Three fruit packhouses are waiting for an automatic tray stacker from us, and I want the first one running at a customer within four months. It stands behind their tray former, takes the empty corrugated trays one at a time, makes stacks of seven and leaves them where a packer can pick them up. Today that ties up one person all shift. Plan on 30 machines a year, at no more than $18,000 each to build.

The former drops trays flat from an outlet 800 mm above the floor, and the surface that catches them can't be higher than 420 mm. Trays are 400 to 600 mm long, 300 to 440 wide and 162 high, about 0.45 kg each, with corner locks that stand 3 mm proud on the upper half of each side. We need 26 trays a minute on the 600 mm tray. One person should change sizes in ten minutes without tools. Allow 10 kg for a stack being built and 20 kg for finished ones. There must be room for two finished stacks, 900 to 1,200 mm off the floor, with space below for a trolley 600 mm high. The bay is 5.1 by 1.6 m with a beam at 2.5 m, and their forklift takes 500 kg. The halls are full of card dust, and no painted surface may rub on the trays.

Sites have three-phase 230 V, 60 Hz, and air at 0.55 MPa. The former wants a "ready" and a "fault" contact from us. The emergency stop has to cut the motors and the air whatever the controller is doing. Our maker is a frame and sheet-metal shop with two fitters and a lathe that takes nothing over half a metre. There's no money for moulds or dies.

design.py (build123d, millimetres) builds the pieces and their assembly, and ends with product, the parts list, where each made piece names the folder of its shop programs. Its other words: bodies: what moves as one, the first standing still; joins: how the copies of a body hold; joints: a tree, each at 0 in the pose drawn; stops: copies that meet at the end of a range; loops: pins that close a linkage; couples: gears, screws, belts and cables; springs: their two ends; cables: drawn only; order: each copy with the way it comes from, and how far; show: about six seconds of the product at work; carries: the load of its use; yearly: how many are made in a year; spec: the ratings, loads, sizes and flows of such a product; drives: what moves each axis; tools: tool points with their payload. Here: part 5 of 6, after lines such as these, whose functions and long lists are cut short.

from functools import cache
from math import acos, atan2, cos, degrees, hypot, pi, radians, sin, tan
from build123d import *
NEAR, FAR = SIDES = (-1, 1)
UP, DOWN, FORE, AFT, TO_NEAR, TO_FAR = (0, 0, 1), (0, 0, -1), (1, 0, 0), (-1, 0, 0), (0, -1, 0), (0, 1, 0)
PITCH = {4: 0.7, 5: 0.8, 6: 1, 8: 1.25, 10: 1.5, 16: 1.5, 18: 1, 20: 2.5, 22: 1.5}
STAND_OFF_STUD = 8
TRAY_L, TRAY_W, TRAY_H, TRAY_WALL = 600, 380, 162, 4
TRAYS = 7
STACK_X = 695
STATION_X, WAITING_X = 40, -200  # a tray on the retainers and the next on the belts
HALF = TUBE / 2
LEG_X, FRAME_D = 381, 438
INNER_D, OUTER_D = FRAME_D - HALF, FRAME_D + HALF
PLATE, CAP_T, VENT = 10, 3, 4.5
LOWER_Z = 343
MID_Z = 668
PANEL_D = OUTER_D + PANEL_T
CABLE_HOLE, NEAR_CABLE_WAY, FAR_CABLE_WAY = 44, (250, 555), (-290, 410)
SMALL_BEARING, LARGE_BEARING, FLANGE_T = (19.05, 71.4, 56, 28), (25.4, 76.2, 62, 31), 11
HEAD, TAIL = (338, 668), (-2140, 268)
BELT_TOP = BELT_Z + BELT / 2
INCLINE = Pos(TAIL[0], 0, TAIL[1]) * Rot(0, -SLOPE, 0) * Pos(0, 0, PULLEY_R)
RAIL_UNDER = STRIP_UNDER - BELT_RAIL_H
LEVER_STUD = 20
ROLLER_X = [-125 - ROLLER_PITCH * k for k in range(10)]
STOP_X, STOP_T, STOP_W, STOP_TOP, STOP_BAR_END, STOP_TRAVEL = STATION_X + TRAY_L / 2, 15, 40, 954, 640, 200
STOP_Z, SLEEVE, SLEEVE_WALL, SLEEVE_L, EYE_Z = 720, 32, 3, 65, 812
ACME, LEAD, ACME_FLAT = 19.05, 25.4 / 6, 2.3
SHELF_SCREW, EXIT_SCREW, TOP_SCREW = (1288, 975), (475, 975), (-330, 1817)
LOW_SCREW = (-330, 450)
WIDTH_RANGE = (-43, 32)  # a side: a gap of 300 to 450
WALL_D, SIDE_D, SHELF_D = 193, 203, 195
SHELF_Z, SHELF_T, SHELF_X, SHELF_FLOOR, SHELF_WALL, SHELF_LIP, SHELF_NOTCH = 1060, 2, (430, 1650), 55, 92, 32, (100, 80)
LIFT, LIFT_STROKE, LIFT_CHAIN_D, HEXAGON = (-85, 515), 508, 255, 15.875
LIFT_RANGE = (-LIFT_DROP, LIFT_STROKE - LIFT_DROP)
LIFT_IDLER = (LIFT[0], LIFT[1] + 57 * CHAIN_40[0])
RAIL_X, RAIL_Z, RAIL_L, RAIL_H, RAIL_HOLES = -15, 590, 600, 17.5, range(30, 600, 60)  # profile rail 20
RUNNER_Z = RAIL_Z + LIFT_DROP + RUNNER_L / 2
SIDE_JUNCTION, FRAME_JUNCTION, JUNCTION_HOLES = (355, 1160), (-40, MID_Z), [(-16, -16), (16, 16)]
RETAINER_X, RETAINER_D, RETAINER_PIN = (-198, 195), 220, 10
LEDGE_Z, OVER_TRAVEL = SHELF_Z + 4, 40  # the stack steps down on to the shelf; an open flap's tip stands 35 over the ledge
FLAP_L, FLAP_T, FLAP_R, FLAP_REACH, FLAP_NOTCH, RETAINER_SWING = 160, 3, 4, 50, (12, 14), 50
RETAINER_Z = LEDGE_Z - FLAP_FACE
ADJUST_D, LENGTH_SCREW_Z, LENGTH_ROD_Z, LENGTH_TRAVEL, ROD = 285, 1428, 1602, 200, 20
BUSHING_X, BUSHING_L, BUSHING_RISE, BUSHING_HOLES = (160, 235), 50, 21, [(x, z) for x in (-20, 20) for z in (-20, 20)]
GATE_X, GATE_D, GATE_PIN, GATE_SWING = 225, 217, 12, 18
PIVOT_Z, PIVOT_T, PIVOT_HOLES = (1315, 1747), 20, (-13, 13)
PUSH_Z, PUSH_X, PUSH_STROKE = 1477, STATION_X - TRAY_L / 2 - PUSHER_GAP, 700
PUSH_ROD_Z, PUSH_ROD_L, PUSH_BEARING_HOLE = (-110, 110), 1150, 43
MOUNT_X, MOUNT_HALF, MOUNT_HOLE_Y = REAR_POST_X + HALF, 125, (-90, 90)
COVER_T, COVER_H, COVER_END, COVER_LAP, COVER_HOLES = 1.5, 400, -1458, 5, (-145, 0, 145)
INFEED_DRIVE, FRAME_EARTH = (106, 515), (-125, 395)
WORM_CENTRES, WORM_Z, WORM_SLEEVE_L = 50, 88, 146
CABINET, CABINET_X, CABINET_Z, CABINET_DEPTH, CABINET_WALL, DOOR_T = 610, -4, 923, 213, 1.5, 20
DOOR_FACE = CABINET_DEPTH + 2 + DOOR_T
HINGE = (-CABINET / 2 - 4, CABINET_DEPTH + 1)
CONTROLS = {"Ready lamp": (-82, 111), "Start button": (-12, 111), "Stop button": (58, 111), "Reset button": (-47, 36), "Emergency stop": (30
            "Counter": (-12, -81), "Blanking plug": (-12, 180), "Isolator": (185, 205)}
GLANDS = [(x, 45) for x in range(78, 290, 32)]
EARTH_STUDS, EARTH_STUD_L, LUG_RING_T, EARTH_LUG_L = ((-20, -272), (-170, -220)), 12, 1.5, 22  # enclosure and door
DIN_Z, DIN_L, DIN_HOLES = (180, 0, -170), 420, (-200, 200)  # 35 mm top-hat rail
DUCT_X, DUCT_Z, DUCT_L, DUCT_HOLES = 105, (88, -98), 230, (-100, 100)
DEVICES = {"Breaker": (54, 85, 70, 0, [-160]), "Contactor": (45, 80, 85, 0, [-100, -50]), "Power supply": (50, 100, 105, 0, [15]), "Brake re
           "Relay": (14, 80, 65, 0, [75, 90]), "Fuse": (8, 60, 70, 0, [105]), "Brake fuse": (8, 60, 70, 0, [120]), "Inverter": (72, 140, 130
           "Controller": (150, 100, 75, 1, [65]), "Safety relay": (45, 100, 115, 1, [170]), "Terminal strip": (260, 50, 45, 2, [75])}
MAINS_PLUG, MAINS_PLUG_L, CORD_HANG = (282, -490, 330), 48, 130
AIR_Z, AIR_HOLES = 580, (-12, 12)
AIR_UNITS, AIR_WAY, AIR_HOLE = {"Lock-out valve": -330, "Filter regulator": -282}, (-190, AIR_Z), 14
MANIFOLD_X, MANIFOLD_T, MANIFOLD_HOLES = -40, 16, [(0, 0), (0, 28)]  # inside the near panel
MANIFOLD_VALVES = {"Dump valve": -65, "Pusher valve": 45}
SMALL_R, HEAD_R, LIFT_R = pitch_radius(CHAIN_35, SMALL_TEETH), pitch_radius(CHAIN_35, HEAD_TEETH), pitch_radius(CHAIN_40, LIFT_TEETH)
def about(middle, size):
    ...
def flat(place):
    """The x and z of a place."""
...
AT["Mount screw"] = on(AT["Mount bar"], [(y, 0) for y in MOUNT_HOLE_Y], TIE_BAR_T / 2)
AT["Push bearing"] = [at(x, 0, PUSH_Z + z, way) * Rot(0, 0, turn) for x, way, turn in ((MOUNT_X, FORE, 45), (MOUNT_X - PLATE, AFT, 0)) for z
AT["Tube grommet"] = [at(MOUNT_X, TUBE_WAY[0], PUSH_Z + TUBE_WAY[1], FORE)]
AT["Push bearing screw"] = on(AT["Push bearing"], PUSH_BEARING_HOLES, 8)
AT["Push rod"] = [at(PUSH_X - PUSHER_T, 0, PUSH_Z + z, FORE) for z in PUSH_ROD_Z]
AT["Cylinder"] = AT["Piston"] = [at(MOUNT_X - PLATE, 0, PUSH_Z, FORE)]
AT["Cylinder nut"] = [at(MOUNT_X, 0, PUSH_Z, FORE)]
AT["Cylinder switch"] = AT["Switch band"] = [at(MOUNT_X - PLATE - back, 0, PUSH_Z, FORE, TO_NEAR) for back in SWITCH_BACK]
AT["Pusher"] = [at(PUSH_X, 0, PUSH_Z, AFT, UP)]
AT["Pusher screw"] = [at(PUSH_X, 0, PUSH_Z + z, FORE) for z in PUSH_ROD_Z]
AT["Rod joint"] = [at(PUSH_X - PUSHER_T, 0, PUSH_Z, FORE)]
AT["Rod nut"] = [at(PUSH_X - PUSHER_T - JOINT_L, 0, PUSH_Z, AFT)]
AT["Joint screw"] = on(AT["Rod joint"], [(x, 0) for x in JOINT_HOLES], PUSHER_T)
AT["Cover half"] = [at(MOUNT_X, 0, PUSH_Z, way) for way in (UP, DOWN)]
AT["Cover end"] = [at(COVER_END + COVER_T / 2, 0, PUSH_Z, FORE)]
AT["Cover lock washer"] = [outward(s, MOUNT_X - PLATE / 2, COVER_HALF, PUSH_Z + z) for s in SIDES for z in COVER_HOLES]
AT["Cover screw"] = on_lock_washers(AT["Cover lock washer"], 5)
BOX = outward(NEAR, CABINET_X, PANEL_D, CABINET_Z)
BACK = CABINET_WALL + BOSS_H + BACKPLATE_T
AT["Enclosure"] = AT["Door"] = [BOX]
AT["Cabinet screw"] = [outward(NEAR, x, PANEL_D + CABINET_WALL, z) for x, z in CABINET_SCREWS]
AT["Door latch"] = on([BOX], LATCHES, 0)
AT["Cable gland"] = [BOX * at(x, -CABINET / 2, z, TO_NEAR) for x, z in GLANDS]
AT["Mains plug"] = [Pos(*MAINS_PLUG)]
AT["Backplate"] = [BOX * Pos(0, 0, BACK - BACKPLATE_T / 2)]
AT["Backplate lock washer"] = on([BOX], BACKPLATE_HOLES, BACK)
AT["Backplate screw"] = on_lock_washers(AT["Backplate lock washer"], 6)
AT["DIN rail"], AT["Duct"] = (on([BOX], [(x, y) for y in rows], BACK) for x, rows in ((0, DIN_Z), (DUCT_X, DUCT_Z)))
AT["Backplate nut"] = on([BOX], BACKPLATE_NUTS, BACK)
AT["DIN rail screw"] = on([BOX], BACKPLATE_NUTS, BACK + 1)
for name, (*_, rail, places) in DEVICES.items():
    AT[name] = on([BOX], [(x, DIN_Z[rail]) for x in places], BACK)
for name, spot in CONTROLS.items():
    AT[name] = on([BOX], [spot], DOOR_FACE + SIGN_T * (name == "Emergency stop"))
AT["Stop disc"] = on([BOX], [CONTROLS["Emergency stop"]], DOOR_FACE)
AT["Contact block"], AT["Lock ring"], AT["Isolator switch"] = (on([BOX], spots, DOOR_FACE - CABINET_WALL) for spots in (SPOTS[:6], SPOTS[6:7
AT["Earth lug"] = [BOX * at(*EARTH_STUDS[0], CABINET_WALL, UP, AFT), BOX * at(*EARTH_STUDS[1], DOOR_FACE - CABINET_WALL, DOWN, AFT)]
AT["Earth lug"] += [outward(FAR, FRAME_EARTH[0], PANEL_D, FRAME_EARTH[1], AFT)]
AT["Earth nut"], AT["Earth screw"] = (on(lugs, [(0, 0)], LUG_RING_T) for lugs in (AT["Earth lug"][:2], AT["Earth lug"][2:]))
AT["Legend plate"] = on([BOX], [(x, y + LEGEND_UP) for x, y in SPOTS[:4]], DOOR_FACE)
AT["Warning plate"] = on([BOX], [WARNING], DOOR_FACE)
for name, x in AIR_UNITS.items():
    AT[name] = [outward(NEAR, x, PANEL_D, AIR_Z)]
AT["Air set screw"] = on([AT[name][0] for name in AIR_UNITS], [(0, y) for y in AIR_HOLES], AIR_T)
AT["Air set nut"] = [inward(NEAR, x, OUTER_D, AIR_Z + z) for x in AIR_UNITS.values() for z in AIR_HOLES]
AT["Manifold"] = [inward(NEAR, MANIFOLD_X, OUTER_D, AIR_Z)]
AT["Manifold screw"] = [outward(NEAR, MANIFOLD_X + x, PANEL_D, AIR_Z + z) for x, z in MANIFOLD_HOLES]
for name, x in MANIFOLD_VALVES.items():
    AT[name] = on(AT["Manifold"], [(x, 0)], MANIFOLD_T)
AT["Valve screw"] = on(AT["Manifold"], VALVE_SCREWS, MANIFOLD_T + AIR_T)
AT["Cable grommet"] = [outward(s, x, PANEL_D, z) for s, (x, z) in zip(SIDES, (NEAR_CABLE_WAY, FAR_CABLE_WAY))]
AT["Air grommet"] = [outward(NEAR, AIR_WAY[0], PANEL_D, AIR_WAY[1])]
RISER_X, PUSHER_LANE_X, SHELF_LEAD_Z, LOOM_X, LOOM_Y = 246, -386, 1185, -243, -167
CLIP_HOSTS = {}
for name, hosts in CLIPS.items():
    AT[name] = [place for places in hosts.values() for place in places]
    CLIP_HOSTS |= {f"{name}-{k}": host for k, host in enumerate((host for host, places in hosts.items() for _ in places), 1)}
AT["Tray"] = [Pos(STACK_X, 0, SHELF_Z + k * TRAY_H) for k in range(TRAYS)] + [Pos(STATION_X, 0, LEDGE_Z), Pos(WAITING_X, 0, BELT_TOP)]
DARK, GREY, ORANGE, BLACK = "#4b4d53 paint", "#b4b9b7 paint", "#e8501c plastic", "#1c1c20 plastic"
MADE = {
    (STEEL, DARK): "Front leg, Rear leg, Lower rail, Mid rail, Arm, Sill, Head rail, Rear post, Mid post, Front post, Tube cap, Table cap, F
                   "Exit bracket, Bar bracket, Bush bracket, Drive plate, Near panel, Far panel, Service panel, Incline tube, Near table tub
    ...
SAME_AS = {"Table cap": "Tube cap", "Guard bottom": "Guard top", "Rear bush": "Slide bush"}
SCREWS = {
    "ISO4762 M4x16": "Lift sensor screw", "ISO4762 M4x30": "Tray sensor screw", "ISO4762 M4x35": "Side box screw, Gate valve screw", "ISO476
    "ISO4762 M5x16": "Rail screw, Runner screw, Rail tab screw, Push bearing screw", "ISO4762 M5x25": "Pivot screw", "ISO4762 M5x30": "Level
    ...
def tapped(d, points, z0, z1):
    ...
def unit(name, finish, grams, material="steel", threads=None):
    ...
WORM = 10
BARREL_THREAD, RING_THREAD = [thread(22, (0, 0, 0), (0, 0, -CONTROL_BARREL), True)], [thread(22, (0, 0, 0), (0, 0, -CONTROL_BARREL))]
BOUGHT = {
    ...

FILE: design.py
    "Start button": unit("mushroom push button 22 mm, black", BLACK, 25, "PA6", BARREL_THREAD),
    "Stop button": unit("push button 22 mm, red", "#c8281e plastic", 20, "PA6", BARREL_THREAD),
    "Reset button": unit("push button 22 mm, blue", "#2050c8 plastic", 20, "PA6", BARREL_THREAD),
    "Emergency stop": unit("emergency stop button 22 mm, twist to release", "#c8281e plastic", 45, "PA6", BARREL_THREAD),
    "Counter": unit("preset counter 24 V, 22 mm fixing", BLACK, 60, "ABS", BARREL_THREAD),
    "Blanking plug": unit("blanking plug 22 mm", GREY, 8, "PA6", BARREL_THREAD),
    "Isolator": unit("isolator handle, lockable, 22 mm fixing", BLACK, 110, "PA6", BARREL_THREAD),
    "Isolator switch": unit("isolator switch body, three poles, 25 A", "grey plastic", 180, "PA6", RING_THREAD),
    "Contact block": unit("holder with contact or lamp blocks for 22 mm controls", "dark grey plastic", 35, "PA6", RING_THREAD),
    "Lock ring": unit("lock ring M22", BLACK, 4, "PA6", tapped(22, [(0, 0)], 0, -6)),
    "Stop disc": unit("yellow disc for an emergency stop", "#e6d820 plastic", 3, "ABS"),
    "Legend plate": unit("self-adhesive legend plate", BLACK, 1, "ABS"), "Warning plate": unit("self-adhesive warning plate", "#f0882a plastic", 9, "ABS"),
    "Tray": {**unit("corrugated tray 600 x 380 x 162", "#c9ae80 paint", 450, "card"), "prop": True},
}

PIECES = {name: {"folder": SAME_AS.get(name, name).lower().replace(" ", "_"), "material": material, "finish": finish} for (material, finish), names in MADE.items() for name in names.split(", ")}
PIECES |= {name: {"bought": size} for size, names in SCREWS.items() for name in names.split(", ")} | BOUGHT

def every(names):
    """All copies of the pieces named."""
    return [f"{name}-{k + 1}" for name in names.split(", ") for k in range(len(AT[name]))]


def some(names, *numbers):
    return [f"{name}-{k}" for name in names.split(", ") for k in numbers]


def of(s, names, which=slice(None)):
    """The copies on one side; a piece that starts with a side's name has only that one."""
    found = []
    for name in names.split(", "):
        copies = every(name.replace("Side's", HAND[s].title()))
        found += (copies if "Side's" in name else copies[len(copies) // 2:] if s == FAR else copies[:len(copies) // 2])[which]
    return found


def one(s, name, k=0):
    return of(s, name)[k]


def place_of(copy):
    name, _, k = copy.rpartition("-")
    return AT[name][int(k) - 1]


def spot(place, *point):
    return [round(v, 2) for v in (place * Pos(*point)).position]


HAND = {NEAR: "near", FAR: "far"}


# ---------------------------------------------------------------- bodies and joints

BODIES, JOINTS, COUPLES, STOPS, LOOPS, SPRINGS = {"frame": []}, [], [], [], [], []


def joint(name, kind, parent, copies, point, axis, **more):
    BODIES[name] = copies
    JOINTS.append({"name": name, "type": kind, "on": parent, "moves": name, "at": list(point), "axis": list(axis), **more})


def shaft(name, parent, copies, centre, y=0, **more):
    """A hinge across the machine."""
    joint(name, "hinge", parent, copies, (centre[0], y, centre[1]), TO_FAR, **more)


def chain(follows, drive, between, belt, **more):
    COUPLES.append({"follows": follows, "drive": drive, "between": between, "belt": belt, **more})


def geared(follows, drive, ratio, between):
    COUPLES.append({"follows": follows, "drive": drive, "ratio": ratio, "between": between, "unit": True})


def stop(name, value, *between):
    STOPS.append({"joint": name, "at": value, "between": list(between)})


TURNS = 360 / LEAD  # degrees of a handwheel for each mm

# Infeed
PULLEY_PARTS = "Pulley, Pulley key, Pulley insert, Pulley set screw"
shaft("infeed", "frame", every("Conveyor shaft, Head sprocket, Head key, Head set screw") + some(f"{PULLEY_PARTS}, Shaft bearing ring, Shaft ring screw, Shaft collar, Shaft collar screw", 1, 2), HEAD)
shaft("infeed output", "frame", every("Infeed worm wheel, Stub shaft, Drive sprocket, Drive set screw") + ["Worm wheel set screw-1"], INFEED_DRIVE, PANEL_D + WORM_Z)
joint("infeed rotor", "hinge", "frame", every("Infeed rotor"), spot(AT["Infeed rotor"][0], 0, 0, 0), UP)
shaft("tail shaft", "frame", ["Tail shaft-1"] + some(PULLEY_PARTS, 3, 4, 5) + some("Shaft bearing ring, Shaft ring screw", 3, 4), TAIL)
chain("infeed output", "infeed", ["Drive sprocket-1", "Head sprocket-1"], "Infeed chain-1")
geared("infeed rotor", "infeed output", WORM, ["Infeed rotor-1", "Infeed worm wheel-1"])
chain("tail shaft", "infeed", ["Pulley-3", "Pulley-1"], "Belt-1")
for k, place in enumerate(AT["Belt idler"]):
    shaft(f"belt idler {k + 1}", "frame", [f"Belt idler-{k + 1}"], flat(place), place.position.Y)
    chain(f"belt idler {k + 1}", "infeed", [f"Belt idler-{k + 1}", f"Pulley-{k // 2 + 1}"], f"Belt-{k // 2 + 1}", crossed=k % 2 == 1)
for k, place in enumerate(AT["Roller"], 1):
    shaft(f"roller {k}", "frame", [f"Roller-{k}"], flat(place))
    if k == 1:
        chain("roller 1", "tail shaft", ["Roller-1", "Pulley-5"], "Table band-1")
    else:
        chain(f"roller {k}", f"roller {k - 1}", [f"Roller-{k}", f"Roller-{k - 1}"], f"Roller band-{k - 1}")

# Width adjustment: the Acme threads lock themselves
WIDTH_TURNS = [round(mm * TURNS, 1) for mm in WIDTH_RANGE]
shaft("width wheel", "frame", ["Shelf screw-1"] + some("Handwheel, Handwheel set screw", 3) + some("Width sprocket, Width set screw", 2) + some("Width bearing ring, Width ring screw", 2, 4), SHELF_SCREW,
      range=WIDTH_TURNS, holds_by=["Width nut-4", "Shelf screw-1"])
shaft("exit screw", "frame", every("Exit screw, Screw collar, Screw collar screw") + some("Width sprocket, Width set screw", 1) + some("Width bearing ring, Width ring screw", 1, 3), EXIT_SCREW)
shaft("low screw", "frame", ["Rear screw-1"] + some("Width sprocket, Width set screw", 3, 4), LOW_SCREW)
shaft("top screw", "frame", ["Rear screw-2"] + some("Width sprocket, Width set screw", 5), TOP_SCREW)
chain("exit screw", "width wheel", ["Width sprocket-1", "Width sprocket-2"], "Long chain-1")
chain("low screw", "width wheel", ["Width sprocket-3", "Width sprocket-2"], "Long chain-1")
chain("top screw", "low screw", ["Width sprocket-5", "Width sprocket-4"], "Tall chain-1")
for k, (drive, sprocket, belt) in enumerate([("width wheel", 2, "Long chain-1")] * len(LONG_IDLERS) + [("low screw", 4, "Tall chain-1")], 1):
    place = AT["Chain idler"][k - 1]
    shaft(f"chain idler {k}", "frame", [f"Chain idler-{k}"], flat(place), place.position.Y)
    chain(f"chain idler {k}", drive, [f"Chain idler-{k}", f"Width sprocket-{sprocket}"], belt, crossed=k in (2, 3))
stop("width wheel", WIDTH_TURNS[0], "Slider-1", "Screw collar-1")
stop("width wheel", WIDTH_TURNS[1], "Width nut-3", "Screw collar-2")

# Lift drive
shaft("lift shaft", "frame", every("Cross shaft, Lift coupling, Coupling set screw, Lift stub, Lift worm wheel") + ["Worm wheel set screw-2"], LIFT, PANEL_D + WORM_Z)
joint("lift rotor", "hinge", "frame", every("Lift rotor"), spot(AT["Lift rotor"][0], 0, 0, 0), UP)
geared("lift rotor", "lift shaft", WORM, ["Lift rotor-1", "Lift worm wheel-1"])
LIFT_RATIO = -radians(LIFT_R)  # mm of lift for each degree of the cross shaft

for s in SIDES:
    hand, side = HAND[s], f"{HAND[s]} side"
    lift = "lift" if s == NEAR else "far lift"
    joint(side, "slide", "frame", of(s, "Side's side plate, Nut bracket, Nut bracket screw, Width nut, Rear nut screw, Exit nut screw, Shelf nut screw, Slider, Rail tab, Rail tab screw, Side's shelf rail, "
                                        "Retainer block, Retainer screw, Retainer spring, Profile rail, Rail screw, Lift stop, Lift stop screw, Hub bearing, Hub bearing screw, Lift idler race, Lift spacer, "
                                        "Lift idler screw, Take up, Take up screw, Lift chain, Side's guard, Guard top, Guard post, Guard screw, Rear support, Front support, Support screw, "
                                        "Length bearing, Length bearing screw, Length rod, Rod set screw, Position dial, Dial screw, Gate valve, Gate valve screw, "
                                        "Slide bush, Rear bush, Lift buffer, Guard bottom, Guard back, Junction box, Side box screw")
          + (every("Lift sensor, Lift sensor screw, Shaft cap") if s == NEAR else []), (EXIT_SCREW[0], s * WALL_D, EXIT_SCREW[1]), (0, s, 0))
    geared(side, "width wheel", 1 / TURNS, [one(s, "Width nut", 3), "Shelf screw-1"])

    # The hub slides along the hexagon shaft with its side, and its chain carries the lift.
    joint(f"{hand} hub", "slide", "lift shaft", of(s, "Lift hub, Hub bearing ring, Hub ring screw, Lift sprocket, Lift key, Lift set screw"), (LIFT[0], s * LIFT_CHAIN_D, LIFT[1]), (0, s, 0))
    LOOPS.append({"between": [f"{hand} hub", side], "at": [LIFT[0], s * (SIDE_D + FLANGE_T), LIFT[1]], "axis": list(TO_FAR)})
    joint(lift, "slide", side, of(s, "Runner, Lift carriage, Runner screw, Lug, Lug screw, Chain pad, Chain clamp, Chain clamp screw"), (RAIL_X, s * (SIDE_D + PLATE), RUNNER_Z), UP,
          **({"range": list(LIFT_RANGE)} if s == NEAR else {}))
    shaft(f"{hand} lift idler", side, of(s, "Lift idler"), LIFT_IDLER, s * LIFT_CHAIN_D)
    chain(f"{hand} lift idler", "lift shaft", of(s, "Lift idler, Lift sprocket"), one(s, "Lift chain"))

    for k, end in enumerate(("rear", "front")):
        name, spring = f"{hand} {end} retainer", one(s, "Retainer spring", k)
        joint(name, "hinge", side, of(s, "Retainer flap, Retainer pin", slice(k, k + 1)), (RETAINER_X[k], s * RETAINER_D, RETAINER_Z), (-s, 0, 0), range=[0, RETAINER_SWING], holds_by="load")
        for value in (0, RETAINER_SWING):
            stop(name, value, one(s, "Retainer flap", k), one(s, "Side's side plate"))
        SPRINGS.append({"copy": spring, "from": [side, spot(place_of(spring), 3, *SPRING_FOOT)], "to": [name, spot(place_of(spring), -3, *SPRING_TIP)]})

    wheel, sled, length_turns = f"{hand} length wheel", f"{hand} sled", round(-LENGTH_TRAVEL * TURNS, 1)
    joint(wheel, "hinge", side, of(s, "Length screw, Length bearing ring, Length ring screw, Length collar, Length collar screw") + some("Handwheel, Handwheel set screw", 1 + (s == FAR)), (0, s * ADJUST_D, LENGTH_SCREW_Z), AFT,
          range=[length_turns, 0], holds_by=of(s, "Length nut, Length screw"))
    joint(sled, "slide", side, of(s, "Gate sled, Ball bushing, Length nut, Sled screw, Pivot block, Pivot screw, Gate deck, Deck screw, Gate actuator, Actuator screw, Actuator hood, Hood lock washer, Hood screw"),
          (BUSHING_X[0], s * ADJUST_D, LENGTH_ROD_Z), FORE)
    geared(sled, wheel, 1 / TURNS, of(s, "Length nut, Length screw"))
    for value, collar in zip((length_turns, 0), of(s, "Length collar")):
        stop(wheel, value, one(s, "Length nut"), collar)
    joint(f"{hand} gate", "hinge", sled, of(s, "Side's gate, Gate pin, Gate key, Actuator hub, Actuator set screw"), (GATE_X, s * GATE_D, PIVOT_Z[1]), (0, 0, s), range=[0, GATE_SWING])

chain("lift shaft", "lift", ["Lift sprocket-1", "Chain clamp-1"], "Lift chain-1", ratio=1 / LIFT_RATIO)
chain("far lift", "lift shaft", ["Chain clamp-2", "Lift sprocket-2"], "Lift chain-2", ratio=LIFT_RATIO)
stop("lift", LIFT_RANGE[0], "Runner-1", "Lift buffer-1")
stop("lift", LIFT_RANGE[1], "Runner-1", "Lift buffer-2")

joint("pusher", "slide", "frame", every("Pusher, Pusher screw, Push rod, Piston, Rod nut, Rod joint, Joint screw"), (MOUNT_X, 0, PUSH_Z + PUSH_ROD_Z[0]), FORE, range=[0, PUSH_STROKE])
stop("pusher", 0, "Piston-1", "Cylinder-1")
stop("pusher", PUSH_STROKE, "Piston-1", "Cylinder-1")

def lever(name, copy):
    """A quarter turn frees what it clamps; that it can be screwed right out is left out"""
    place = place_of(copy)
    joint(name, "screw", "frame", [copy], spot(place, 0, 0, 0), [round(v, 5) for v in place.z_axis.direction], pitch=PITCH[6], range=[0, 90])


# The guides and the funnel are set to the tray's width on their rods.
for k, (name, s, copies, rod) in enumerate([*((f"{HAND[s]} guide", s, of(s, "Guide, Guide horn, Guide rod"), one(s, "Guide rod")) for s in SIDES),
                                            ("funnel", FAR, every("Side funnel, Funnel rail, Funnel bolt, Funnel nut, Funnel rod, Funnel screw"), "Funnel rod-1")]):
    levers = {f"guide lever {n}": f"Guide lever-{n}" for n in (2 * k + 1, 2 * k + 2)}
    for pair in levers.items():
        lever(*pair)
    joint(name, "slide", "frame", copies, spot(place_of(rod), 0, 0, 0), (0, s, 0), range=list(WIDTH_RANGE), after=dict.fromkeys(levers, 90), holds_by=[f"Guide lever-{2 * k + 1}", rod])
    for value in WIDTH_RANGE:
        stop(name, value, rod, f"Guide lever-{2 * k + 1}")

lever("stop lever", "Stop lever-1")
joint("tray stop", "slide", "frame", every("Stop bar, Tray stop, Stop eye, Limit screw, Stop cap"), (LEG_X, 0, STOP_Z), FORE, range=[-STOP_TRAVEL, 0], after={"stop lever": 90}, holds_by=["Stop lever-1", "Stop bar-1"])
stop("tray stop", 0, "Tray stop-1", "Stop sleeve-1")
stop("tray stop", -STOP_TRAVEL, "Limit screw-1", "Stop sleeve-1")

DOOR_FITTINGS = ", ".join(CONTROLS) + ", Stop disc, Legend plate, Warning plate"
joint("door", "hinge", "frame", every(f"Door, {DOOR_FITTINGS}, Contact block, Lock ring, Isolator switch") + some("Earth lug, Earth nut", 2) + ["Wide clip-1", "Cable clip-1"], spot(BOX, HINGE[0], 0, HINGE[1]), DOWN, range=[0, 110], after={"latch 1": 90, "latch 2": 90})
for k, place in enumerate(AT["Door latch"], 1):
    joint(f"latch {k}", "hinge", "door", [f"Door latch-{k}"], spot(place, 0, 0, DOOR_FACE), TO_NEAR, range=[0, 90], holds_by=[f"Door latch-{k}", "Enclosure-1"])

joint("mains plug", "ball", "frame", ["Mains plug-1"], (*MAINS_PLUG[:2], MAINS_PLUG[2] + CORD_HANG), UP, slack=True)

# The trays only lie in the machine.
FEED, OFF_SHELF = STATION_X - WAITING_X, SHELF_X[1] - STATION_X + TRAY_L / 2 + 10
joint("stack", "slide", "frame", every("Tray")[:TRAYS], (STACK_X, 0, SHELF_Z), FORE, range=[0, OFF_SHELF], loose=True)
joint("held tray", "slide", "frame", some("Tray", TRAYS + 1), (STATION_X, 0, LEDGE_Z), FORE, range=[0, OFF_SHELF], loose=True, after={"stack": OFF_SHELF})
joint("next tray", "slide", "lift", some("Tray", TRAYS + 2), (WAITING_X, 0, BELT_TOP), AFT, range=[-FEED, WAITING_X - COVER_END + TRAY_L / 2 + 40], loose=True)


# ---------------------------------------------------------------- joins

JOINS = []


def join(kind, *pairs):
    JOINS.extend([a, b, kind] for a, b in pairs)


for s in SIDES:
    # MIG fillets and butt welds in the frames; TIG on stainless and aluminium
    front, rear, lower, mid, arm, sill, head, rear_post, mid_post, front_post = of(s, "Front leg, Rear leg, Lower rail, Mid rail, Arm, Sill, Head rail, Rear post, Mid post, Front post")
    incline, table, end_leg, tail_leg = of(s, "Incline tube, Side's table tube, End leg, Tail leg")
    join("weld", *((rail, leg) for rail in (lower, mid, arm) for leg in (front, rear)), (sill, arm), *((post, rail) for post in (rear_post, mid_post, front_post) for rail in (sill, head)))
    join("weld", *zip(of(s, "Tube cap"), (arm, arm, sill)), *zip(of(s, "Foot plate"), (front, rear, end_leg, tail_leg)), *zip(of(s, "Bearing plate"), (mid, tail_leg)))
    join("weld", *zip(of(s, "Hanger, Exit bracket, Bar bracket, Bush bracket"), (arm, front, rear, mid_post)), (incline, table), (end_leg, table), (tail_leg, table))
    join("weld", *zip(of(s, "Table cap, Incline plate, Tie tab"), (table, incline, end_leg)), *zip(of(s, "Foot stud, Leg nut"), of(s, "Foot pad, Foot plate")))
    join("weld", *((piece, one(s, "Guide")) for piece in of(s, "Guide rod, Guide horn")), *((tab, one(s, "Side's shelf rail")) for tab in of(s, "Rail tab")))
    join("weld", *((one(s, "Side's guard"), piece) for piece in of(s, "Guard top, Guard bottom, Guard back")), of(s, "Guard bottom, Guard back"))
    join("weld", *zip(of(s, "Retainer flap"), of(s, "Retainer pin")), of(s, "Side's gate, Gate pin"))
join("weld", ("Drive plate-1", "Lower rail-2"), ("Drive plate-1", "Mid rail-2"), *zip(every("End plate"), some("Cross member", 1, 1, 2, 2)), ("Tray stop-1", "Stop bar-1"))
join("weld", every("Chain guard, Chain guard end"), ("Stop post-1", "Cross member-2"), ("Post cap-1", "Stop post-1"), ("Stop sleeve-1", "Post cap-1"), ("Sleeve nut-1", "Stop sleeve-1"), every("Cover half"), *((half, "Cover end-1") for half in every("Cover half")))
join("clamp", *zip(every("Switch band"), every("Cylinder switch")), *((band, "Cylinder-1") for band in every("Switch band")))
join("snap", *zip(every("Cable grommet, Air grommet, Tube grommet, Shaft cap"), every("Near panel, Far panel, Near panel, Pusher mount, Near guard")))
join("stake", *NUT_TUBES.items(), *((nut, "Backplate-1") for nut in every("Backplate nut")))
join("snap", *((copy, f"DIN rail-{size[3] + 1}") for name, size in DEVICES.items() for copy in every(name)))
join("press", *zip(every("Screw bush"), some("Bar bracket, Bush bracket", 1) + some("Bar bracket, Bush bracket", 2)), *zip(every("Bed bush"), every("Bed plate")))
join("press", *zip(every("Slide bush, Rear bush"), every("Slider, Near side plate, Far side plate")), *zip(every("Pulley insert"), every("Pulley")))
join("glue", *((sign, "Door-1") for sign in every("Legend plate, Warning plate")), *CLIP_HOSTS.items(), *zip(every("Lift buffer"), every("Lift stop")), ("Stop cap-1", "Stop bar-1"))
join("rests", *zip(every("Tray")[1:TRAYS], every("Tray")))


# ---------------------------------------------------------------- order of assembly

def put(copies, way=None, travel=0):
    return [{"put": list(copies), **({"from": list(way), "travel": travel} if way else {})}]


def each(copies, way, travel):
    return [step for copy in copies for step in put([copy], way, travel)]


def drive(copies, travel=None):
    """Screws and nuts go in along their own axes, those that point the same way in one step."""
    ways = {}
    for copy in copies:
        ways.setdefault(tuple(round(v, 4) + 0 for v in place_of(copy).z_axis.direction), []).append(copy)
    lengths = [int(PIECES[copy.rpartition("-")[0]]["bought"].partition("x")[2] or 20) for copy in copies] if travel is None else [travel]
    return [step for way, same in ways.items() for step in put(same, way, max(lengths) + 5)]


def singly(copies, travel=None):
    return [step for copy in copies for step in drive([copy], travel)]


def fittings(hosts):
    """The rivet nuts and cable tie mounts of those pieces."""
    return drive([copy for copy, host in (NUT_TUBES | CLIP_HOSTS).items() if host in hosts], 20)


def wind(copies):
    """Chains are closed in place by a link, round belts by a weld and bands by their screw: all stand as wound"""
    return [{"put": [copy], "in_place": "wound"} for copy in copies]


def group(name, steps, way=None, travel=0, path=None):
    return [{"group": name, "steps": steps}] + ([{"put": [f"@{name}"], "path": path}] if path else put([f"@{name}"], way, travel))


def feet(s, which):
    steps = put(of(s, "Foot plate", which), DOWN, 50) + put(of(s, "Leg nut", which), DOWN, 30)
    for pad, stud, nut in zip(*(of(s, name, which) for name in ("Foot pad", "Foot stud", "Foot nut"))):
        steps += group(f"foot on {pad}", put([pad]) + put([stud], UP, 30) + put([nut], UP, 90), DOWN, 80)
    return steps


def side_frame(s):
    inside = (0, -s, 0)
    steps = put(of(s, "Arm")) + each(of(s, "Front leg, Rear leg"), DOWN, 100) + each(of(s, "Lower rail, Mid rail"), inside, 100)
    steps += each(of(s, "Sill, Mid post, Front post, Rear post, Head rail"), UP, 100) + put(of(s, "Tube cap"), inside, 100)
    steps += put(of(s, "Hanger, Exit bracket, Bar bracket, Bush bracket") + of(s, "Bearing plate", slice(1)), inside, 50) + (put(["Drive plate-1"], TO_FAR, 50) if s == FAR else [])
    steps += feet(s, slice(2)) + fittings(of(s, "Front leg, Rear leg, Lower rail, Mid rail, Arm, Sill, Rear post, Mid post")) + put(of(s, "Screw bush"), inside, 30)
    steps += put(["Frame box-1"], inside, 30) + drive(every("Frame box screw")) if s == NEAR else []
    for bearing, ring in zip(of(s, "Width bearing"), of(s, "Width bearing ring")):
        steps += put([bearing, ring], tuple(place_of(bearing).z_axis.direction), 40)
    return steps + drive(of(s, "Width bearing screw"))


def retainer(s, k):
    blocks = of(s, "Retainer block", slice(2 * k, 2 * k + 2))
    steps = put([one(s, "Retainer pin", k)]) + put([one(s, "Retainer flap", k)], UP, 40) + put([one(s, "Retainer spring", k)], (-s, 0, 0), 50)
    return group(f"{HAND[s]} retainer {k + 1}", steps + put(blocks[:1], AFT, 40) + put(blocks[1:], FORE, 40), path=[[0, 0, 4], [0, s * 80, 0]])

def gate_sled(s):
    out, inside = (0, s, 0), (0, -s, 0)
    gate = put(of(s, "Gate pin")) + put(of(s, "Side's gate"), inside, 80) + put([one(s, "Pivot block", 0)], DOWN, 40) + put([one(s, "Pivot block", 1)], UP, 160)
    steps = put(of(s, "Gate sled")) + put(of(s, "Ball bushing, Length nut"), out, 50) + drive(of(s, "Sled screw"))
    steps += group(f"{HAND[s]} gate leaf", gate, inside, 100) + drive(of(s, "Pivot screw")) + put(of(s, "Gate deck"), UP, 130) + drive(of(s, "Deck screw")) + put(of(s, "Gate key"), FORE, 10)
    steps += put(of(s, "Gate actuator, Actuator hub"), UP, 130) + drive(of(s, "Actuator screw") + of(s, "Actuator set screw"))
    return steps + put(of(s, "Actuator hood"), out, 80) + drive(of(s, "Hood lock washer"), 5) + drive(of(s, "Hood screw"))


def lift_side(s):
    out, inside = (0, s, 0), (0, -s, 0)
    steps = put(of(s, "Side's side plate")) + put(of(s, "Rear bush"), out, 30) + retainer(s, 0) + retainer(s, 1) + drive(of(s, "Retainer screw"))
    steps += put(of(s, "Profile rail, Runner"), out, 50) + put(of(s, "Lift stop, Nut bracket"), out, 50) + drive(of(s, "Lift stop screw") + of(s, "Nut bracket screw"))
    steps += drive(of(s, "Rail screw", slice(3, None))) + [step | {"aside": {one(s, "Runner"): [0, 0, 150]}} for step in drive(of(s, "Rail screw", slice(3)))]
    steps += put(of(s, "Lift buffer, Junction box"), out, 50) + drive(of(s, "Side box screw"))
    if s == NEAR:
        steps += put(every("Lift sensor"), out, 50) + drive(every("Lift sensor screw"))
    steps += put(of(s, "Lift carriage"), out, 50) + put(of(s, "Lug"), inside, 80) + drive(of(s, "Runner screw, Lug screw")) + put(of(s, "Chain pad"), out, 30)
    steps += put(of(s, "Hub bearing, Hub bearing ring"), out, 50) + drive(of(s, "Hub bearing screw")) + put(of(s, "Lift hub"), out, 80) + drive(of(s, "Hub ring screw"))
    steps += put(of(s, "Lift key"), FORE, 10) + put(of(s, "Lift sprocket"), out, 50) + drive(of(s, "Lift set screw")) + put(of(s, "Take up"), out, 30) + drive(of(s, "Take up screw"))
    steps += put(of(s, "Lift spacer"), out, 50) + put(of(s, "Lift idler, Lift idler race"), out, 50) + drive(of(s, "Lift idler screw")) + wind(of(s, "Lift chain"))
    steps += put(of(s, "Chain clamp"), out, 50) + drive(of(s, "Chain clamp screw")) + drive(of(s, "Guard post"), STAND_OFF_STUD)
    guard = put(of(s, "Side's guard")) + put(of(s, "Guard top"), UP, 20) + put(of(s, "Guard bottom"), DOWN, 20) + put(of(s, "Guard back"), inside, 20)
    steps += group(f"{HAND[s]} guard", guard, out, 100) + drive(of(s, "Guard screw")) + (put(["Shaft cap-1"], out, 10) if s == NEAR else [])
    steps += put(of(s, "Rear support, Front support"), out, 50) + drive(of(s, "Support screw"))
    for k, way in enumerate((FORE, AFT)):
        steps += put(of(s, "Length bearing, Length bearing ring", slice(k, k + 1)), way, 50)
    steps += drive(of(s, "Length bearing screw")) + group(f"{HAND[s]} gate sled", gate_sled(s), UP, 700) + put(of(s, "Length collar"), out, 60)
    steps += put(of(s, "Length rod"), FORE, 600) + put(of(s, "Length screw"), FORE, 620) + drive(of(s, "Rod set screw, Length collar screw, Length ring screw"))
    steps += put(of(s, "Position dial"), FORE, 320) + put(of(s, "Gate valve"), FORE, 60) + drive(of(s, "Dial screw, Gate valve screw"))
    return steps + put(some("Handwheel", 1 + (s == FAR)), FORE, 60) + drive(some("Handwheel set screw", 1 + (s == FAR)))


def shelf_rail_group(s):
    steps = put(of(s, "Side's shelf rail")) + put(of(s, "Rail tab"), DOWN, 30) + put(of(s, "Slider"), DOWN, 130) + put(of(s, "Slide bush"), (0, s, 0), 30)
    return steps + drive(of(s, "Rail tab screw"))


def station():
    """Both lift sides and the shelf on their four screws; the nuts run on from either end."""
    steps = group("near lift side", lift_side(NEAR)) + group("near shelf", shelf_rail_group(NEAR), TO_FAR, 100)
    steps += put(of(NEAR, "Width nut"), TO_NEAR, 50) + drive(of(NEAR, "Rear nut screw, Exit nut screw, Shelf nut screw"))
    steps += put(every("Shelf screw, Exit screw, Rear screw, Slide bar, Rear bar"), TO_FAR, 450) + put(["Screw collar-1"], TO_FAR, 580) + put(["Screw collar-2"], TO_NEAR, 200)
    steps += group("far shelf", shelf_rail_group(FAR), TO_FAR, 300) + group("far lift side", lift_side(FAR), TO_FAR, 300)
    steps += put(of(FAR, "Width nut"), TO_FAR, 260) + drive(of(FAR, "Rear nut screw, Exit nut screw, Shelf nut screw"))
    steps += put(some("Width sprocket", 1, 2, 3), TO_NEAR, 180) + put(some("Width sprocket", 4, 5), TO_NEAR, 60)
    return steps + drive(every("Width set screw, Screw collar screw"))


def cross_member(k):
    steps = put([f"Cross member-{k}"]) + put([f"End plate-{2 * k - 1}"], TO_NEAR, 30) + put([f"End plate-{2 * k}"], TO_FAR, 30)
    if k == 2:
        steps += each(every("Stop post, Post cap, Stop sleeve"), UP, 50) + group("stop", put(["Stop bar-1"]) + put(["Tray stop-1"], AFT, 30) + put(["Stop eye-1"], FORE, 30), AFT, 540)
        steps += drive(["Sleeve nut-1"], 10) + fittings(["Stop post-1"]) + drive(["Limit screw-1"]) + drive(["Stop lever-1"], LEVER_STUD) + put(["Stop cap-1"], FORE, 30)
    return steps + fittings([f"Cross member-{k}"])


def shaft_ends(first):
    """The bearings of a conveyor shaft."""
    return [step for k, way in ((first, TO_NEAR), (first + 1, TO_FAR)) for step in put(some("Shaft bearing, Shaft bearing ring", k), way, 50)]


def pulley(k, way, travel):
    return put([f"Pulley key-{k}"], FORE, 10) + group(f"pulley {k}", put([f"Pulley-{k}"]) + drive([f"Pulley insert-{k}"]), way, travel)


def head_end():
    steps = put(["Conveyor shaft-1"])
    for k, s in enumerate(SIDES, 1):
        out = (0, s, 0)
        plate = put(of(s, "Bed plate")) + put(of(s, "Bed bush"), (0, -s, 0), 30) + put(of(s, "Level strip"), out, 30) + drive(of(s, "Level strip screw"))
        for idler, race in zip(of(s, "Belt idler"), of(s, "Belt idler race")):
            plate += put([idler, race], out, 40)
        if s == NEAR:
            plate += drive(["Tray sensor-3"], 30) + drive(["Tray sensor screw-3"])
        steps += put(of(s, "Shaft collar"), out, 350) + drive(of(s, "Shaft collar screw"))
        steps += group(f"{HAND[s]} bed", plate + drive(of(s, "Belt idler screw")), out, 350) + pulley(k, out, 350)
    return steps + put(["Head key-1"], FORE, 10) + put(["Head sprocket-1"], TO_FAR, 80) + drive(some("Pulley set screw", 1, 2) + ["Head set screw-1"]) + shaft_ends(1)


def infeed_side(s):
    steps = put(of(s, "Side's table tube")) + put(of(s, "Incline tube"), FORE, 50) + each(of(s, "End leg, Tail leg"), DOWN, 50)
    steps += put(of(s, "Table cap"), AFT, 30) + put(of(s, "Incline plate"), FORE, 30) + put(of(s, "Tie tab") + of(s, "Bearing plate", slice(1, 2)), (0, -s, 0), 30)
    return steps + feet(s, slice(2, 4)) + fittings(of(s, "Incline tube, Side's table tube"))


def roller_table():
    steps = put(["End bar-1"]) + put(["Backstop rail-1"], FORE, 30) + drive(every("Backstop screw"))
    steps += put(["Backstop-1"], FORE, 30) + drive(every("Backstop bolt")) + drive(every("Backstop nut"), 12) + put(["Table rail-2"], TO_FAR, 30)
    for k in range(len(ROLLER_X)):
        steps += put(some("Roller, Roller axle", k + 1), TO_NEAR, 40)
    return steps + wind(every("Roller band")) + put(["Table rail-1"], TO_NEAR, 40) + drive(every("End bar lock washer"), 5) + drive(every("End bar screw"))


def infeed():
    steps = group("near infeed side", infeed_side(NEAR)) + put(["Tie rod-1"], TO_FAR, 50) + group("far infeed side", infeed_side(FAR), TO_FAR, 100) + drive(every("Tie screw"))
    steps += put(every("Cross bar"), DOWN, 60) + drive(every("Cross bar screw")) + drive(["Tray sensor-1"], 30) + drive(["Tray sensor screw-1"])
    tail = put(["Tail shaft-1"]) + pulley(3, TO_NEAR, 350) + pulley(4, TO_FAR, 350) + pulley(5, TO_NEAR, 200) + drive(some("Pulley set screw", 3, 4, 5)) + shaft_ends(3)
    steps += group("tail", tail, UP, 300) + drive(some("Shaft bearing screw", 5, 6, 7, 8) + some("Shaft ring screw", 3, 4))
    steps += put(every("Belt rail"), UP, 100) + put(every("Rail plug"), tuple(INCLINE.x_axis.direction), 150) + put(every("Incline strip"), UP, 60)
    steps += drive(every("Strip washer"), 15) + drive(every("Strip screw, Strip end screw"))
    steps += group("roller table", roller_table(), UP, 150) + singly(every("Table rail screw")) + wind(["Table band-1"])
    steps += put(every("Clamp post, Tall clamp post"), UP, 60) + drive(every("Clamp post screw"))
    for s in SIDES:
        steps += group(f"{HAND[s]} guide", put(of(s, "Guide")) + put(of(s, "Guide rod"), (0, s, 0), 30) + put(of(s, "Guide horn"), AFT, 30), (0, -s, 0), 80)
    plates = put(["Funnel rail-1"]) + put(every("Funnel rod"), TO_FAR, 30) + drive(every("Funnel screw")) + put(["Side funnel-1"], TO_NEAR, 30)
    steps += group("funnel", plates + drive(every("Funnel bolt")) + drive(every("Funnel nut"), 12), TO_NEAR, 80)
    return steps + drive(every("Guide lever"), LEVER_STUD)


def pusher():
    steps = put(["Pusher mount-1"]) + drive(every("Push bearing, Tube grommet"), 20) + drive(every("Push bearing screw"))
    steps += put(every("Cylinder, Piston"), AFT, 380) + put(["Cylinder nut-1"], FORE, 360) + each(every("Rod nut, Rod joint"), FORE, 25)
    steps += put(every("Cylinder switch"), TO_NEAR, 30) + wind(every("Switch band")) + put(every("Push rod"), FORE, 890)
    cover = put(["Cover half-1"]) + put(["Cover half-2"], TO_NEAR, 280) + put(["Cover end-1"], AFT, 30)
    return steps + group("cover", cover, AFT, 850) + drive(every("Cover lock washer"), 5) + drive(every("Cover screw"))


def near_panel():
    steps = put(["Near panel-1"]) + fittings(["Near panel-1"])
    steps += put(["Cable grommet-1", "Air grommet-1"] + every(", ".join(AIR_UNITS)), TO_NEAR, 60) + drive(every("Air set screw")) + drive(every("Air set nut"), 15)
    return steps + put(["Manifold-1"], TO_FAR, 30) + drive(every("Manifold screw")) + put(every(", ".join(MANIFOLD_VALVES)), TO_FAR, 30) + drive(every("Valve screw"))


def cabinet():
    plate = put(["Backplate-1"]) + drive(every("Backplate nut"), 15) + put(every("DIN rail, Duct"), TO_NEAR, 70) + drive(every("DIN rail screw"))
    plate += put(every(", ".join(DEVICES)), TO_NEAR, 100)
    door = put(["Door-1"]) + put(every("Door latch"), TO_FAR, 40) + put(every("Stop disc, Legend plate, Warning plate"), TO_NEAR, 20) + put(every(", ".join(CONTROLS)), TO_NEAR, 30)
    door += put(every("Contact block, Lock ring, Isolator switch"), TO_FAR, 30) + fittings(["Door-1"]) + drive(["Earth lug-2"], 15) + drive(["Earth nut-2"], 15)
    steps = put(["Enclosure-1"], TO_NEAR, 100) + drive(every("Cabinet screw")) + drive(every("Cable gland"), 15) + drive(["Earth lug-1"], 15) + drive(["Earth nut-1"], 15)
    steps += fittings(["Enclosure-1"]) + group("backplate", plate, TO_NEAR, 250) + drive(every("Backplate lock washer"), 5) + drive(every("Backplate screw"))
    return steps + group("door", door, path=[[0, 0, 25], [-14, 0, 0], [0, -100, 0]])


ORDER = group("far frame", side_frame(FAR)) + group("station", station(), TO_NEAR, 100) + group("rear cross member", cross_member(1), TO_NEAR, 100)
ORDER += group("near frame", side_frame(NEAR), TO_NEAR, 150) + singly(some("Cross member screw", 1, 2, 3, 4)) + drive(every("Slide bar screw, Width ring screw"))
ORDER += group("head end", head_end(), FORE, 1100) + drive(some("Shaft bearing screw", 1, 2, 3, 4) + some("Shaft ring screw", 1, 2))
ORDER += group("front cross member", cross_member(2), FORE, 200) + drive(some("Cross member screw", 5, 6, 7, 8))
ORDER += each(every("Idler bar, Snub plate, Tensioner plate"), TO_FAR, 30) + drive(every("Idler bar screw")) + put(every("Idler spacer"), TO_FAR, 30)
for k in (1, 2, 3, 4):
    ORDER += put(some("Chain idler, Chain idler race", k), TO_FAR, 30)
ORDER += drive(every("Chain idler screw, Tensioner screw")) + wind(every("Long chain, Tall chain")) + put(["Handwheel-3"], TO_NEAR, 60) + drive(["Handwheel set screw-3"])
ORDER += put(["Tray sensor-2"], AFT, 30) + drive(["Tray sensor screw-2"]) + each(every("Far panel, Service panel"), TO_FAR, 50) + drive(of(FAR, "Panel screw") + every("Service screw")) + put(["Cable grommet-2"], TO_FAR, 20)
ORDER += drive(["Earth lug-3"], 15) + drive(["Earth screw-1"])
ORDER += put(["Cross shaft-1"], TO_FAR, 780) + put(["Lift coupling-1"], TO_FAR, 130)
ORDER += put(every("Lift motor, Lift rotor, Lift worm wheel"), TO_FAR, 60) + put(every("Infeed motor, Infeed rotor, Infeed worm wheel"), TO_FAR, 60) + singly(every("Motor screw"), 70)

ALONG_GUARD, ACROSS_GUARD = AT["Chain guard"][0].x_axis.direction, AT["Chain guard"][0].y_axis.direction
ORDER += drive(every("Drive post"), STAND_OFF_STUD) + put(["Chain guard back-1"], [round(v, 4) for v in ACROSS_GUARD], 100) + drive(every("Chain guard post"), STAND_OFF_STUD)
ORDER += put(every("Lift stub, Stub shaft"), TO_FAR, 280) + put(["Drive sprocket-1"], TO_NEAR, 40) + drive(every("Worm wheel set screw, Drive set screw")) + wind(["Infeed chain-1"])
ORDER += [{"put": every("Coupling set screw"), "path": [[25, 0, 0], [0, -40, 0], [0, 0, 100], [-500, 0, 0]]}]
GUARD_WAY = [[round(-80 * v, 2) for v in ALONG_GUARD], [0, -40, 0]]
ORDER += group("chain guard", put(["Chain guard-1"]) + put(["Chain guard end-1"], TO_FAR, 40), path=GUARD_WAY) + drive(every("Chain guard screw"))
ORDER += group("infeed", infeed(), AFT, 300) + singly(every("Incline screw")) + drive(every("Bed bolt")) + drive(every("Bed nut"), 12) + wind(every("Belt"))
ORDER += put(every("Mount bar"), TO_FAR, 950) + singly(every("Bar screw")[:4]) + group("pusher unit", pusher(), AFT, 400) + singly(every("Mount screw"))
ORDER += [{"put": ["Pusher-1"], "path": [[150, 0, 0], [0, 0, 950]]}] + drive(every("Pusher screw, Joint screw")) + put(["Top bar-1"], TO_FAR, 950) + singly(every("Bar screw")[4:])
ORDER += group("near panel", near_panel(), TO_NEAR, 100) + drive(of(NEAR, "Panel screw")) + cabinet() + put(["Mains plug-1"], TO_NEAR, 60)
ORDER += put(some("Tray", TRAYS + 1), UP, 1000) + each(every("Tray")[:TRAYS], UP, 200) + put(some("Tray", TRAYS + 2), AFT, 600)


# ---------------------------------------------------------------- cables and air tubes

def run(body, radius, points):
    """A cable's fixed length along straight legs, with bends of that radius where there is room."""
    corners = [Vector(p) for p in points]
    ways = [(b - a).normalized() for a, b in zip(corners, corners[1:])]
    marks = [(corners[0], ways[0])]
    for k, (before, after) in enumerate(zip(ways, ways[1:]), 1):
        rooms = [(corners[j] - corners[k]).length * (0.95 if j in (0, len(ways)) else 0.49) for j in (k - 1, k + 1)]
        back = min(radius * tan(radians(before.get_angle(after)) / 2), *rooms)
        marks += [(corners[k] - before * back, before), (corners[k] + after * back, after)]
    return [[body, [round(v, 1) for v in p], [round(v, 3) for v in way]] for p, way in marks + [(corners[-1], ways[-1])]]


def cable(d, finish, *runs, bend=4):
    """Runs are pairs of a body and its points; from one run to the next the cable hangs free. The bends' radius is in diameters."""
    CABLES.append({"d": d, "finish": finish, "through": [mark for body, points in zip(runs[::2], runs[1::2]) for mark in run(body, bend * d, points)]})


def boxed(*points):
    """Points in the cabinet's own coordinates."""
    return [spot(BOX, *p) for p in points]


def terminal(copy, end, slot=0):
    """The x and y where a wire leaves a device's top (1) or bottom (-1), in line with a slot of the duct."""
    name, _, k = copy.rpartition("-")
    _, height, _, rail, places = DEVICES[name]
    return SLOT_PITCH * (round(places[int(k) - 1] / SLOT_PITCH) + slot), DIN_Z[rail] + end * height / 2


def wire(finish, start, end, lane, height):
    """Cores from one device to another, by the line y = lane."""
    a, b = terminal(*start), terminal(*end)
    cable(3, finish, "frame", boxed(*((x, y, BACK + height) for x, y in (a, (a[0], lane), (b[0], lane), b))))


def from_gland(k, *onward):
    """From the terminal strip out through a gland."""
    x, z = GLANDS[k]
    return boxed((x - 75, TERMINALS[0], z), (x - 75, TERMINALS[0] - 28, z), (x, TERMINALS[0] - 78, z), (x, -CABINET / 2 - 27, z))[:3] + list(onward or boxed((x, -CABINET / 2 - 27, z)))


def through_panel(k, dx, dz, out=0):
    """From a gland into the near panel's grommet."""
    x, y, _ = spot(BOX, GLANDS[k][0], 0, GLANDS[k][1])
    hole_x, z = NEAR_CABLE_WAY[0] + dx, NEAR_CABLE_WAY[1] + dz
    return from_gland(k, (x, y, z), (hole_x, y - out, z))


BLACK_CABLE, GREY_CABLE, BLUE_WIRE, EARTH, AIR = "black rubber", "#c9cdd0 plastic", "#1c3c96 plastic", "#9ab520 plastic", "#7aa2e8 plastic"
TERMINALS = about(DIN_Z[2], DEVICES["Terminal strip"][1])
UPPER, LOWER = DUCT_Z
TOP, BOTTOM = 1, -1

# Supply rails
#   230 V three-phase, 10 A: plug, gland 7, terminals, isolator, breaker, both contactors in series, both inverters.
#   24 V, 5 A: the power supply behind the breaker. Its 4 A fuse feeds controller, safety relay, relays, sensors, encoder and valves, 2.5 A in all;
#     its 2 A fuse feeds the lift brake, 0.9 A, through a contact of the safety relay and then the brake relay.
#   Earth: from the terminals to a stud each on the enclosure and the door, to the drive plate (gland 4), and in each motor cable.
#   Air, 0.55 MPa: lock-out valve, filter regulator, dump valve, manifold.
# Drivers
#   Infeed motor, 1.0 A (2 A peak): inverter 1, 4 x 1.5 mm2 by gland 3. Lift motor, 1.9 A (3.8 A peak): inverter 2, 4 x 1.5 mm2 by gland 2,
#     in one hybrid cable with the brake's pair and the encoder's screened cores.
#   Dump and pusher valves: by the frame's box (gland 5). Each gate valve: by its side's box (near: gland 6; far: through the frame's box).
#   Controller outputs, 13 of 16: infeed run; lift up, down and slow; brake relay; relays 1 and 2, which give the tray former "ready" and "fault"
#     at gland 1; four valves; lamp; count pulse.
# Inputs, 22 of 24
#   The frame's box: entry, hold, stop and shelf eyes, both cylinder switches, air pressure. The sides' boxes: each gate open and shut, lift home, lift top.
#   The door loom: start, stop, reset, count reached. In the cabinet: the encoder's two tracks, each inverter's fault, the safety relay's state.
# Emergency stop
#   It opens both channels of the safety relay. Its four contacts cut the coils of both contactors, the two safe-torque-off channels of both inverters,
#   and the brake's supply with the dump valve's, whatever the controller does. The contactors' mirror contacts lie in its reset loop.
# Interlocks
#   A tray waits at the hold eye while the lugs are up, and the belts stop if it has come 150 further without the home signal. The lift starts on a tray
#   that the hold eye has counted and the stop eye sees, with the pusher home and both gates shut; its encoder slows it before the flaps and at both ends.
#   The pusher starts with the stack set down and both gates open.
CABLES = []

# On the backplate
wire(BLACK_CABLE, ("Breaker-1", BOTTOM), ("Contactor-1", BOTTOM), UPPER + 12, 14)
wire(BLACK_CABLE, ("Contactor-1", TOP), ("Contactor-2", TOP), 237, 30)
wire(BLACK_CABLE, ("Contactor-2", BOTTOM, -1), ("Inverter-1", TOP), UPPER + 4, 20)
wire(BLACK_CABLE, ("Contactor-2", BOTTOM), ("Inverter-2", TOP, -2), UPPER - 4, 26)
wire(BLACK_CABLE, ("Breaker-1", BOTTOM, 1), ("Power supply-1", BOTTOM, -1), UPPER + 12, 32)
wire(BLUE_WIRE, ("Power supply-1", BOTTOM), ("Controller-1", TOP, -2), UPPER + 4, 14)
wire(BLUE_WIRE, ("Power supply-1", BOTTOM, 1), ("Safety relay-1", TOP, 1), UPPER - 4, 14)
wire(BLUE_WIRE, ("Power supply-1", TOP), ("Fuse-1", TOP), 244, 36)
wire(BLUE_WIRE, ("Power supply-1", TOP, 1), ("Brake fuse-1", TOP), 244, 42)
wire(BLUE_WIRE, ("Fuse-1", BOTTOM), ("Controller-1", TOP, 4), UPPER + 12, 14)
wire(BLUE_WIRE, ("Fuse-1", BOTTOM), ("Safety relay-1", TOP, 1), UPPER + 4, 20)
wire(BLUE_WIRE, ("Brake fuse-1", BOTTOM), ("Safety relay-1", TOP, 1), UPPER + 12, 26)
wire(BLUE_WIRE, ("Safety relay-1", TOP, 1), ("Brake relay-1", BOTTOM), UPPER + 4, 32)
for k in (1, 2):
    wire(BLUE_WIRE, ("Safety relay-1", TOP), (f"Contactor-{k}", BOTTOM, 1), UPPER + 8 * k - 8, 50 - 6 * k)
    wire(BLUE_WIRE, ("Safety relay-1", BOTTOM), (f"Inverter-{k}", BOTTOM, -1), LOWER - 20 + 8 * k, 50 - 6 * k)
for k, copy in enumerate(every("Brake relay, Relay"), 1):
    wire(BLUE_WIRE, (copy, BOTTOM), ("Controller-1", TOP, k - 2), UPPER - 12, 14 + 6 * k)
    x, y = terminal(copy, TOP)
    cable(3, BLUE_WIRE, "frame", boxed(*((u, v, BACK + 8 + 6 * k) for u, v in ((x, y), (x, 237), (232, 237), (232, -130), (200, -130), (200, TERMINALS[1])))))
wire(BLACK_CABLE, ("Inverter-1", BOTTOM), ("Terminal strip-1", TOP, 3), LOWER + 12, 14)
wire(BLACK_CABLE, ("Inverter-2", BOTTOM), ("Terminal strip-1", TOP, 1), LOWER + 4, 20)
wire(BLUE_WIRE, ("Controller-1", BOTTOM, -2), ("Inverter-1", BOTTOM, 1), LOWER + 12, 32)

wire(BLUE_WIRE, ("Controller-1", BOTTOM, -1), ("Inverter-2", BOTTOM, 1), LOWER + 4, 44)
wire(BLUE_WIRE, ("Controller-1", BOTTOM, 2), ("Terminal strip-1", TOP, 5), LOWER - 4, 26)
wire(BLUE_WIRE, ("Safety relay-1", BOTTOM), ("Terminal strip-1", TOP, 7), LOWER - 12, 20)
wire(BLUE_WIRE, ("Safety relay-1", BOTTOM), ("Controller-1", BOTTOM, 4), LOWER + 12, 32)

# To the door: each loom is tied to the wall and to the door, and twists on the long upright length between.
ON_WALL, ON_DOOR, BLOCKS_Z, SWITCH_EDGE = 9 - CABINET / 2, DOOR_FACE - 9, DOOR_FACE - 30, CONTROLS["Isolator"][0] - 28
for e, finish, start, end in ((-1, BLACK_CABLE, [(-55, LOOM_Y - 13, 32), (ON_WALL, LOOM_Y - 13, 32)], [(SWITCH_EDGE, 222)]),
                              (0, BLACK_CABLE, [(-187, DIN_Z[0], 52), (-250, DIN_Z[0], 52), (-250, LOOM_Y, 52), (ON_WALL, LOOM_Y, 85)], [(SWITCH_EDGE, 209)]),
                              (1, GREY_CABLE, [(-55, LOOM_Y + 13, 32), (ON_WALL, LOOM_Y + 13, 32)], [(-82, 196), (-82, 127)])):
    x, out = LOOM_X + 15 * e, 172 - 13 * e
    cable(8, finish, "frame", boxed(*start, (ON_WALL, LOOM_Y + 13 * e, out), (ON_WALL, -100, out)), "door", boxed(*((u, v, ON_DOOR) for u, v in [(x, 110), (x, end[0][1]), *end])))
for points in (((-66, 111), (-28, 111)), ((4, 111), (42, 111)), ((58, 95), (58, 74), (30, 74), (30, 52)), ((14, 36), (-31, 36)), ((-47, 20), (-47, -81), (-28, -81))):
    cable(4.5, GREY_CABLE, "door", boxed(*((x, y, BLOCKS_Z) for x, y in points)))
cable(4, EARTH, "frame", boxed((-45, TERMINALS[0], 40), (-45, -250, 40), (-270, -250, 40), (-270, -250, 130)), "door", [spot(AT["Earth lug"][1], EARTH_LUG_L + x, 0, z) for x, z in ((45, 4.5), (0, 3))])
cable(4, EARTH, "frame", boxed((-30, TERMINALS[0], 28), (-30, -222, 28), (-80, -240, 28)) + [spot(AT["Earth lug"][0], EARTH_LUG_L + x, 0, 3) for x in (38, 0)])
cable(10, BLACK_CABLE, "frame", from_gland(6, *boxed((GLANDS[6][0], -CABINET / 2 - 70, GLANDS[6][1])), (*MAINS_PLUG[:2], MAINS_PLUG[2] + CORD_HANG)),
      "mains plug", [(*MAINS_PLUG[:2], MAINS_PLUG[2] + 20), MAINS_PLUG])
cable(7, GREY_CABLE, "frame", from_gland(0))

# The motor cables and the frame's earth wire lie on the near lower rail and cross the machine on the rear cross member.
def across(start, y, x, way):
    (hole_x, _, z), low = start[-1], LOWER_Z + HALF + 7
    return start + [(hole_x, y + 18, z), (hole_x, y, low), (x + 100, y, low), (x, y + 100, low + 2), (x, 290, low + 2), (FAR_CABLE_WAY[0] + way[0], 390, FAR_CABLE_WAY[1] + way[1])]


for k, d, motor, e in ((1, 10, "Lift motor", -1), (2, 8, "Infeed motor", 1)):
    x, y, z = spot(AT[motor][0], WORM_CENTRES, *MOTOR_GLAND)
    start, low = across(through_panel(k, -8 * e, -8, 6 - 6 * e), -441 + 5 * e, -376.5 + 4.5 * e, (6 * e, 0)), FAR_CABLE_WAY[1] - 5 * e
    cable(d, BLACK_CABLE, "frame", start + [(start[-1][0], y, low), (x, y, low), (x, y, z)])
start = across(through_panel(3, 0, 0), -427, -364, (0, -11))
cable(5, EARTH, "frame", start + [(start[-1][0], 500, start[-1][2])] + [spot(AT["Earth lug"][2], EARTH_LUG_L + x, 0, 3) for x in (50, 0)])

# The frame's junction box
LEFT, RIGHT = about(FRAME_JUNCTION[0], 56)
UNDER, WALL_Y, TIED_Y = MID_Z - 30, 7 - INNER_D, 4.5 - INNER_D
STOP_LOOP_X = 520  # the stop eye's lead has a loop behind the stop, for its travel
start = through_panel(4, -8, 8, -38)
cable(7, GREY_CABLE, "frame", start + [(start[-1][0], -425, start[-1][2]), (150, -425, start[-1][2]), (60, -400, MID_Z - 16), (RIGHT, -400, MID_Z - 16)])
for x, into in ((MANIFOLD_X + MANIFOLD_VALVES["Dump valve"] + 25, LEFT + 8), (MANIFOLD_X + MANIFOLD_VALVES["Pusher valve"] - 40, RIGHT - 10)):
    cable(3, BLACK_CABLE, "frame", [(x, -408, AIR_Z + 22), (x, -408, AIR_Z + 32), (into, -400, UNDER - 10), (into, -400, UNDER)])
eye = [spot(INCLINE, x, y, RAIL_UNDER + z) for x, y, z in ((1306, -9, -13), (1306, -385, -13), (1306, TIED_Y, HALF), (1720, TIED_Y, HALF))]
cable(4, BLACK_CABLE, "frame", eye + [(-425, -402, MID_Z - 20), (LEFT, -402, MID_Z - 20)])
x, y, z = spot(AT["Tray sensor"][2], 0, 14, SENSOR_T / 2)
cable(4, BLACK_CABLE, "frame", [(x, y, z), (x, y, 608), (x, -402, 608), (x + 25, -402, MID_Z - 26), (LEFT, -402, MID_Z - 26)])
cable(4, BLACK_CABLE, "frame", [(1222, -9, 1025), (1222, -30, 1025), (1206, -70, 1005), (1206, -396, 1005), (1212, -398, 1192), (1130, -398, 1192), (1080, TIED_Y, SHELF_LEAD_Z),
                                (215, TIED_Y, SHELF_LEAD_Z), (215, WALL_Y, MID_Z + 20), (RIGHT, WALL_Y, MID_Z + 20)])
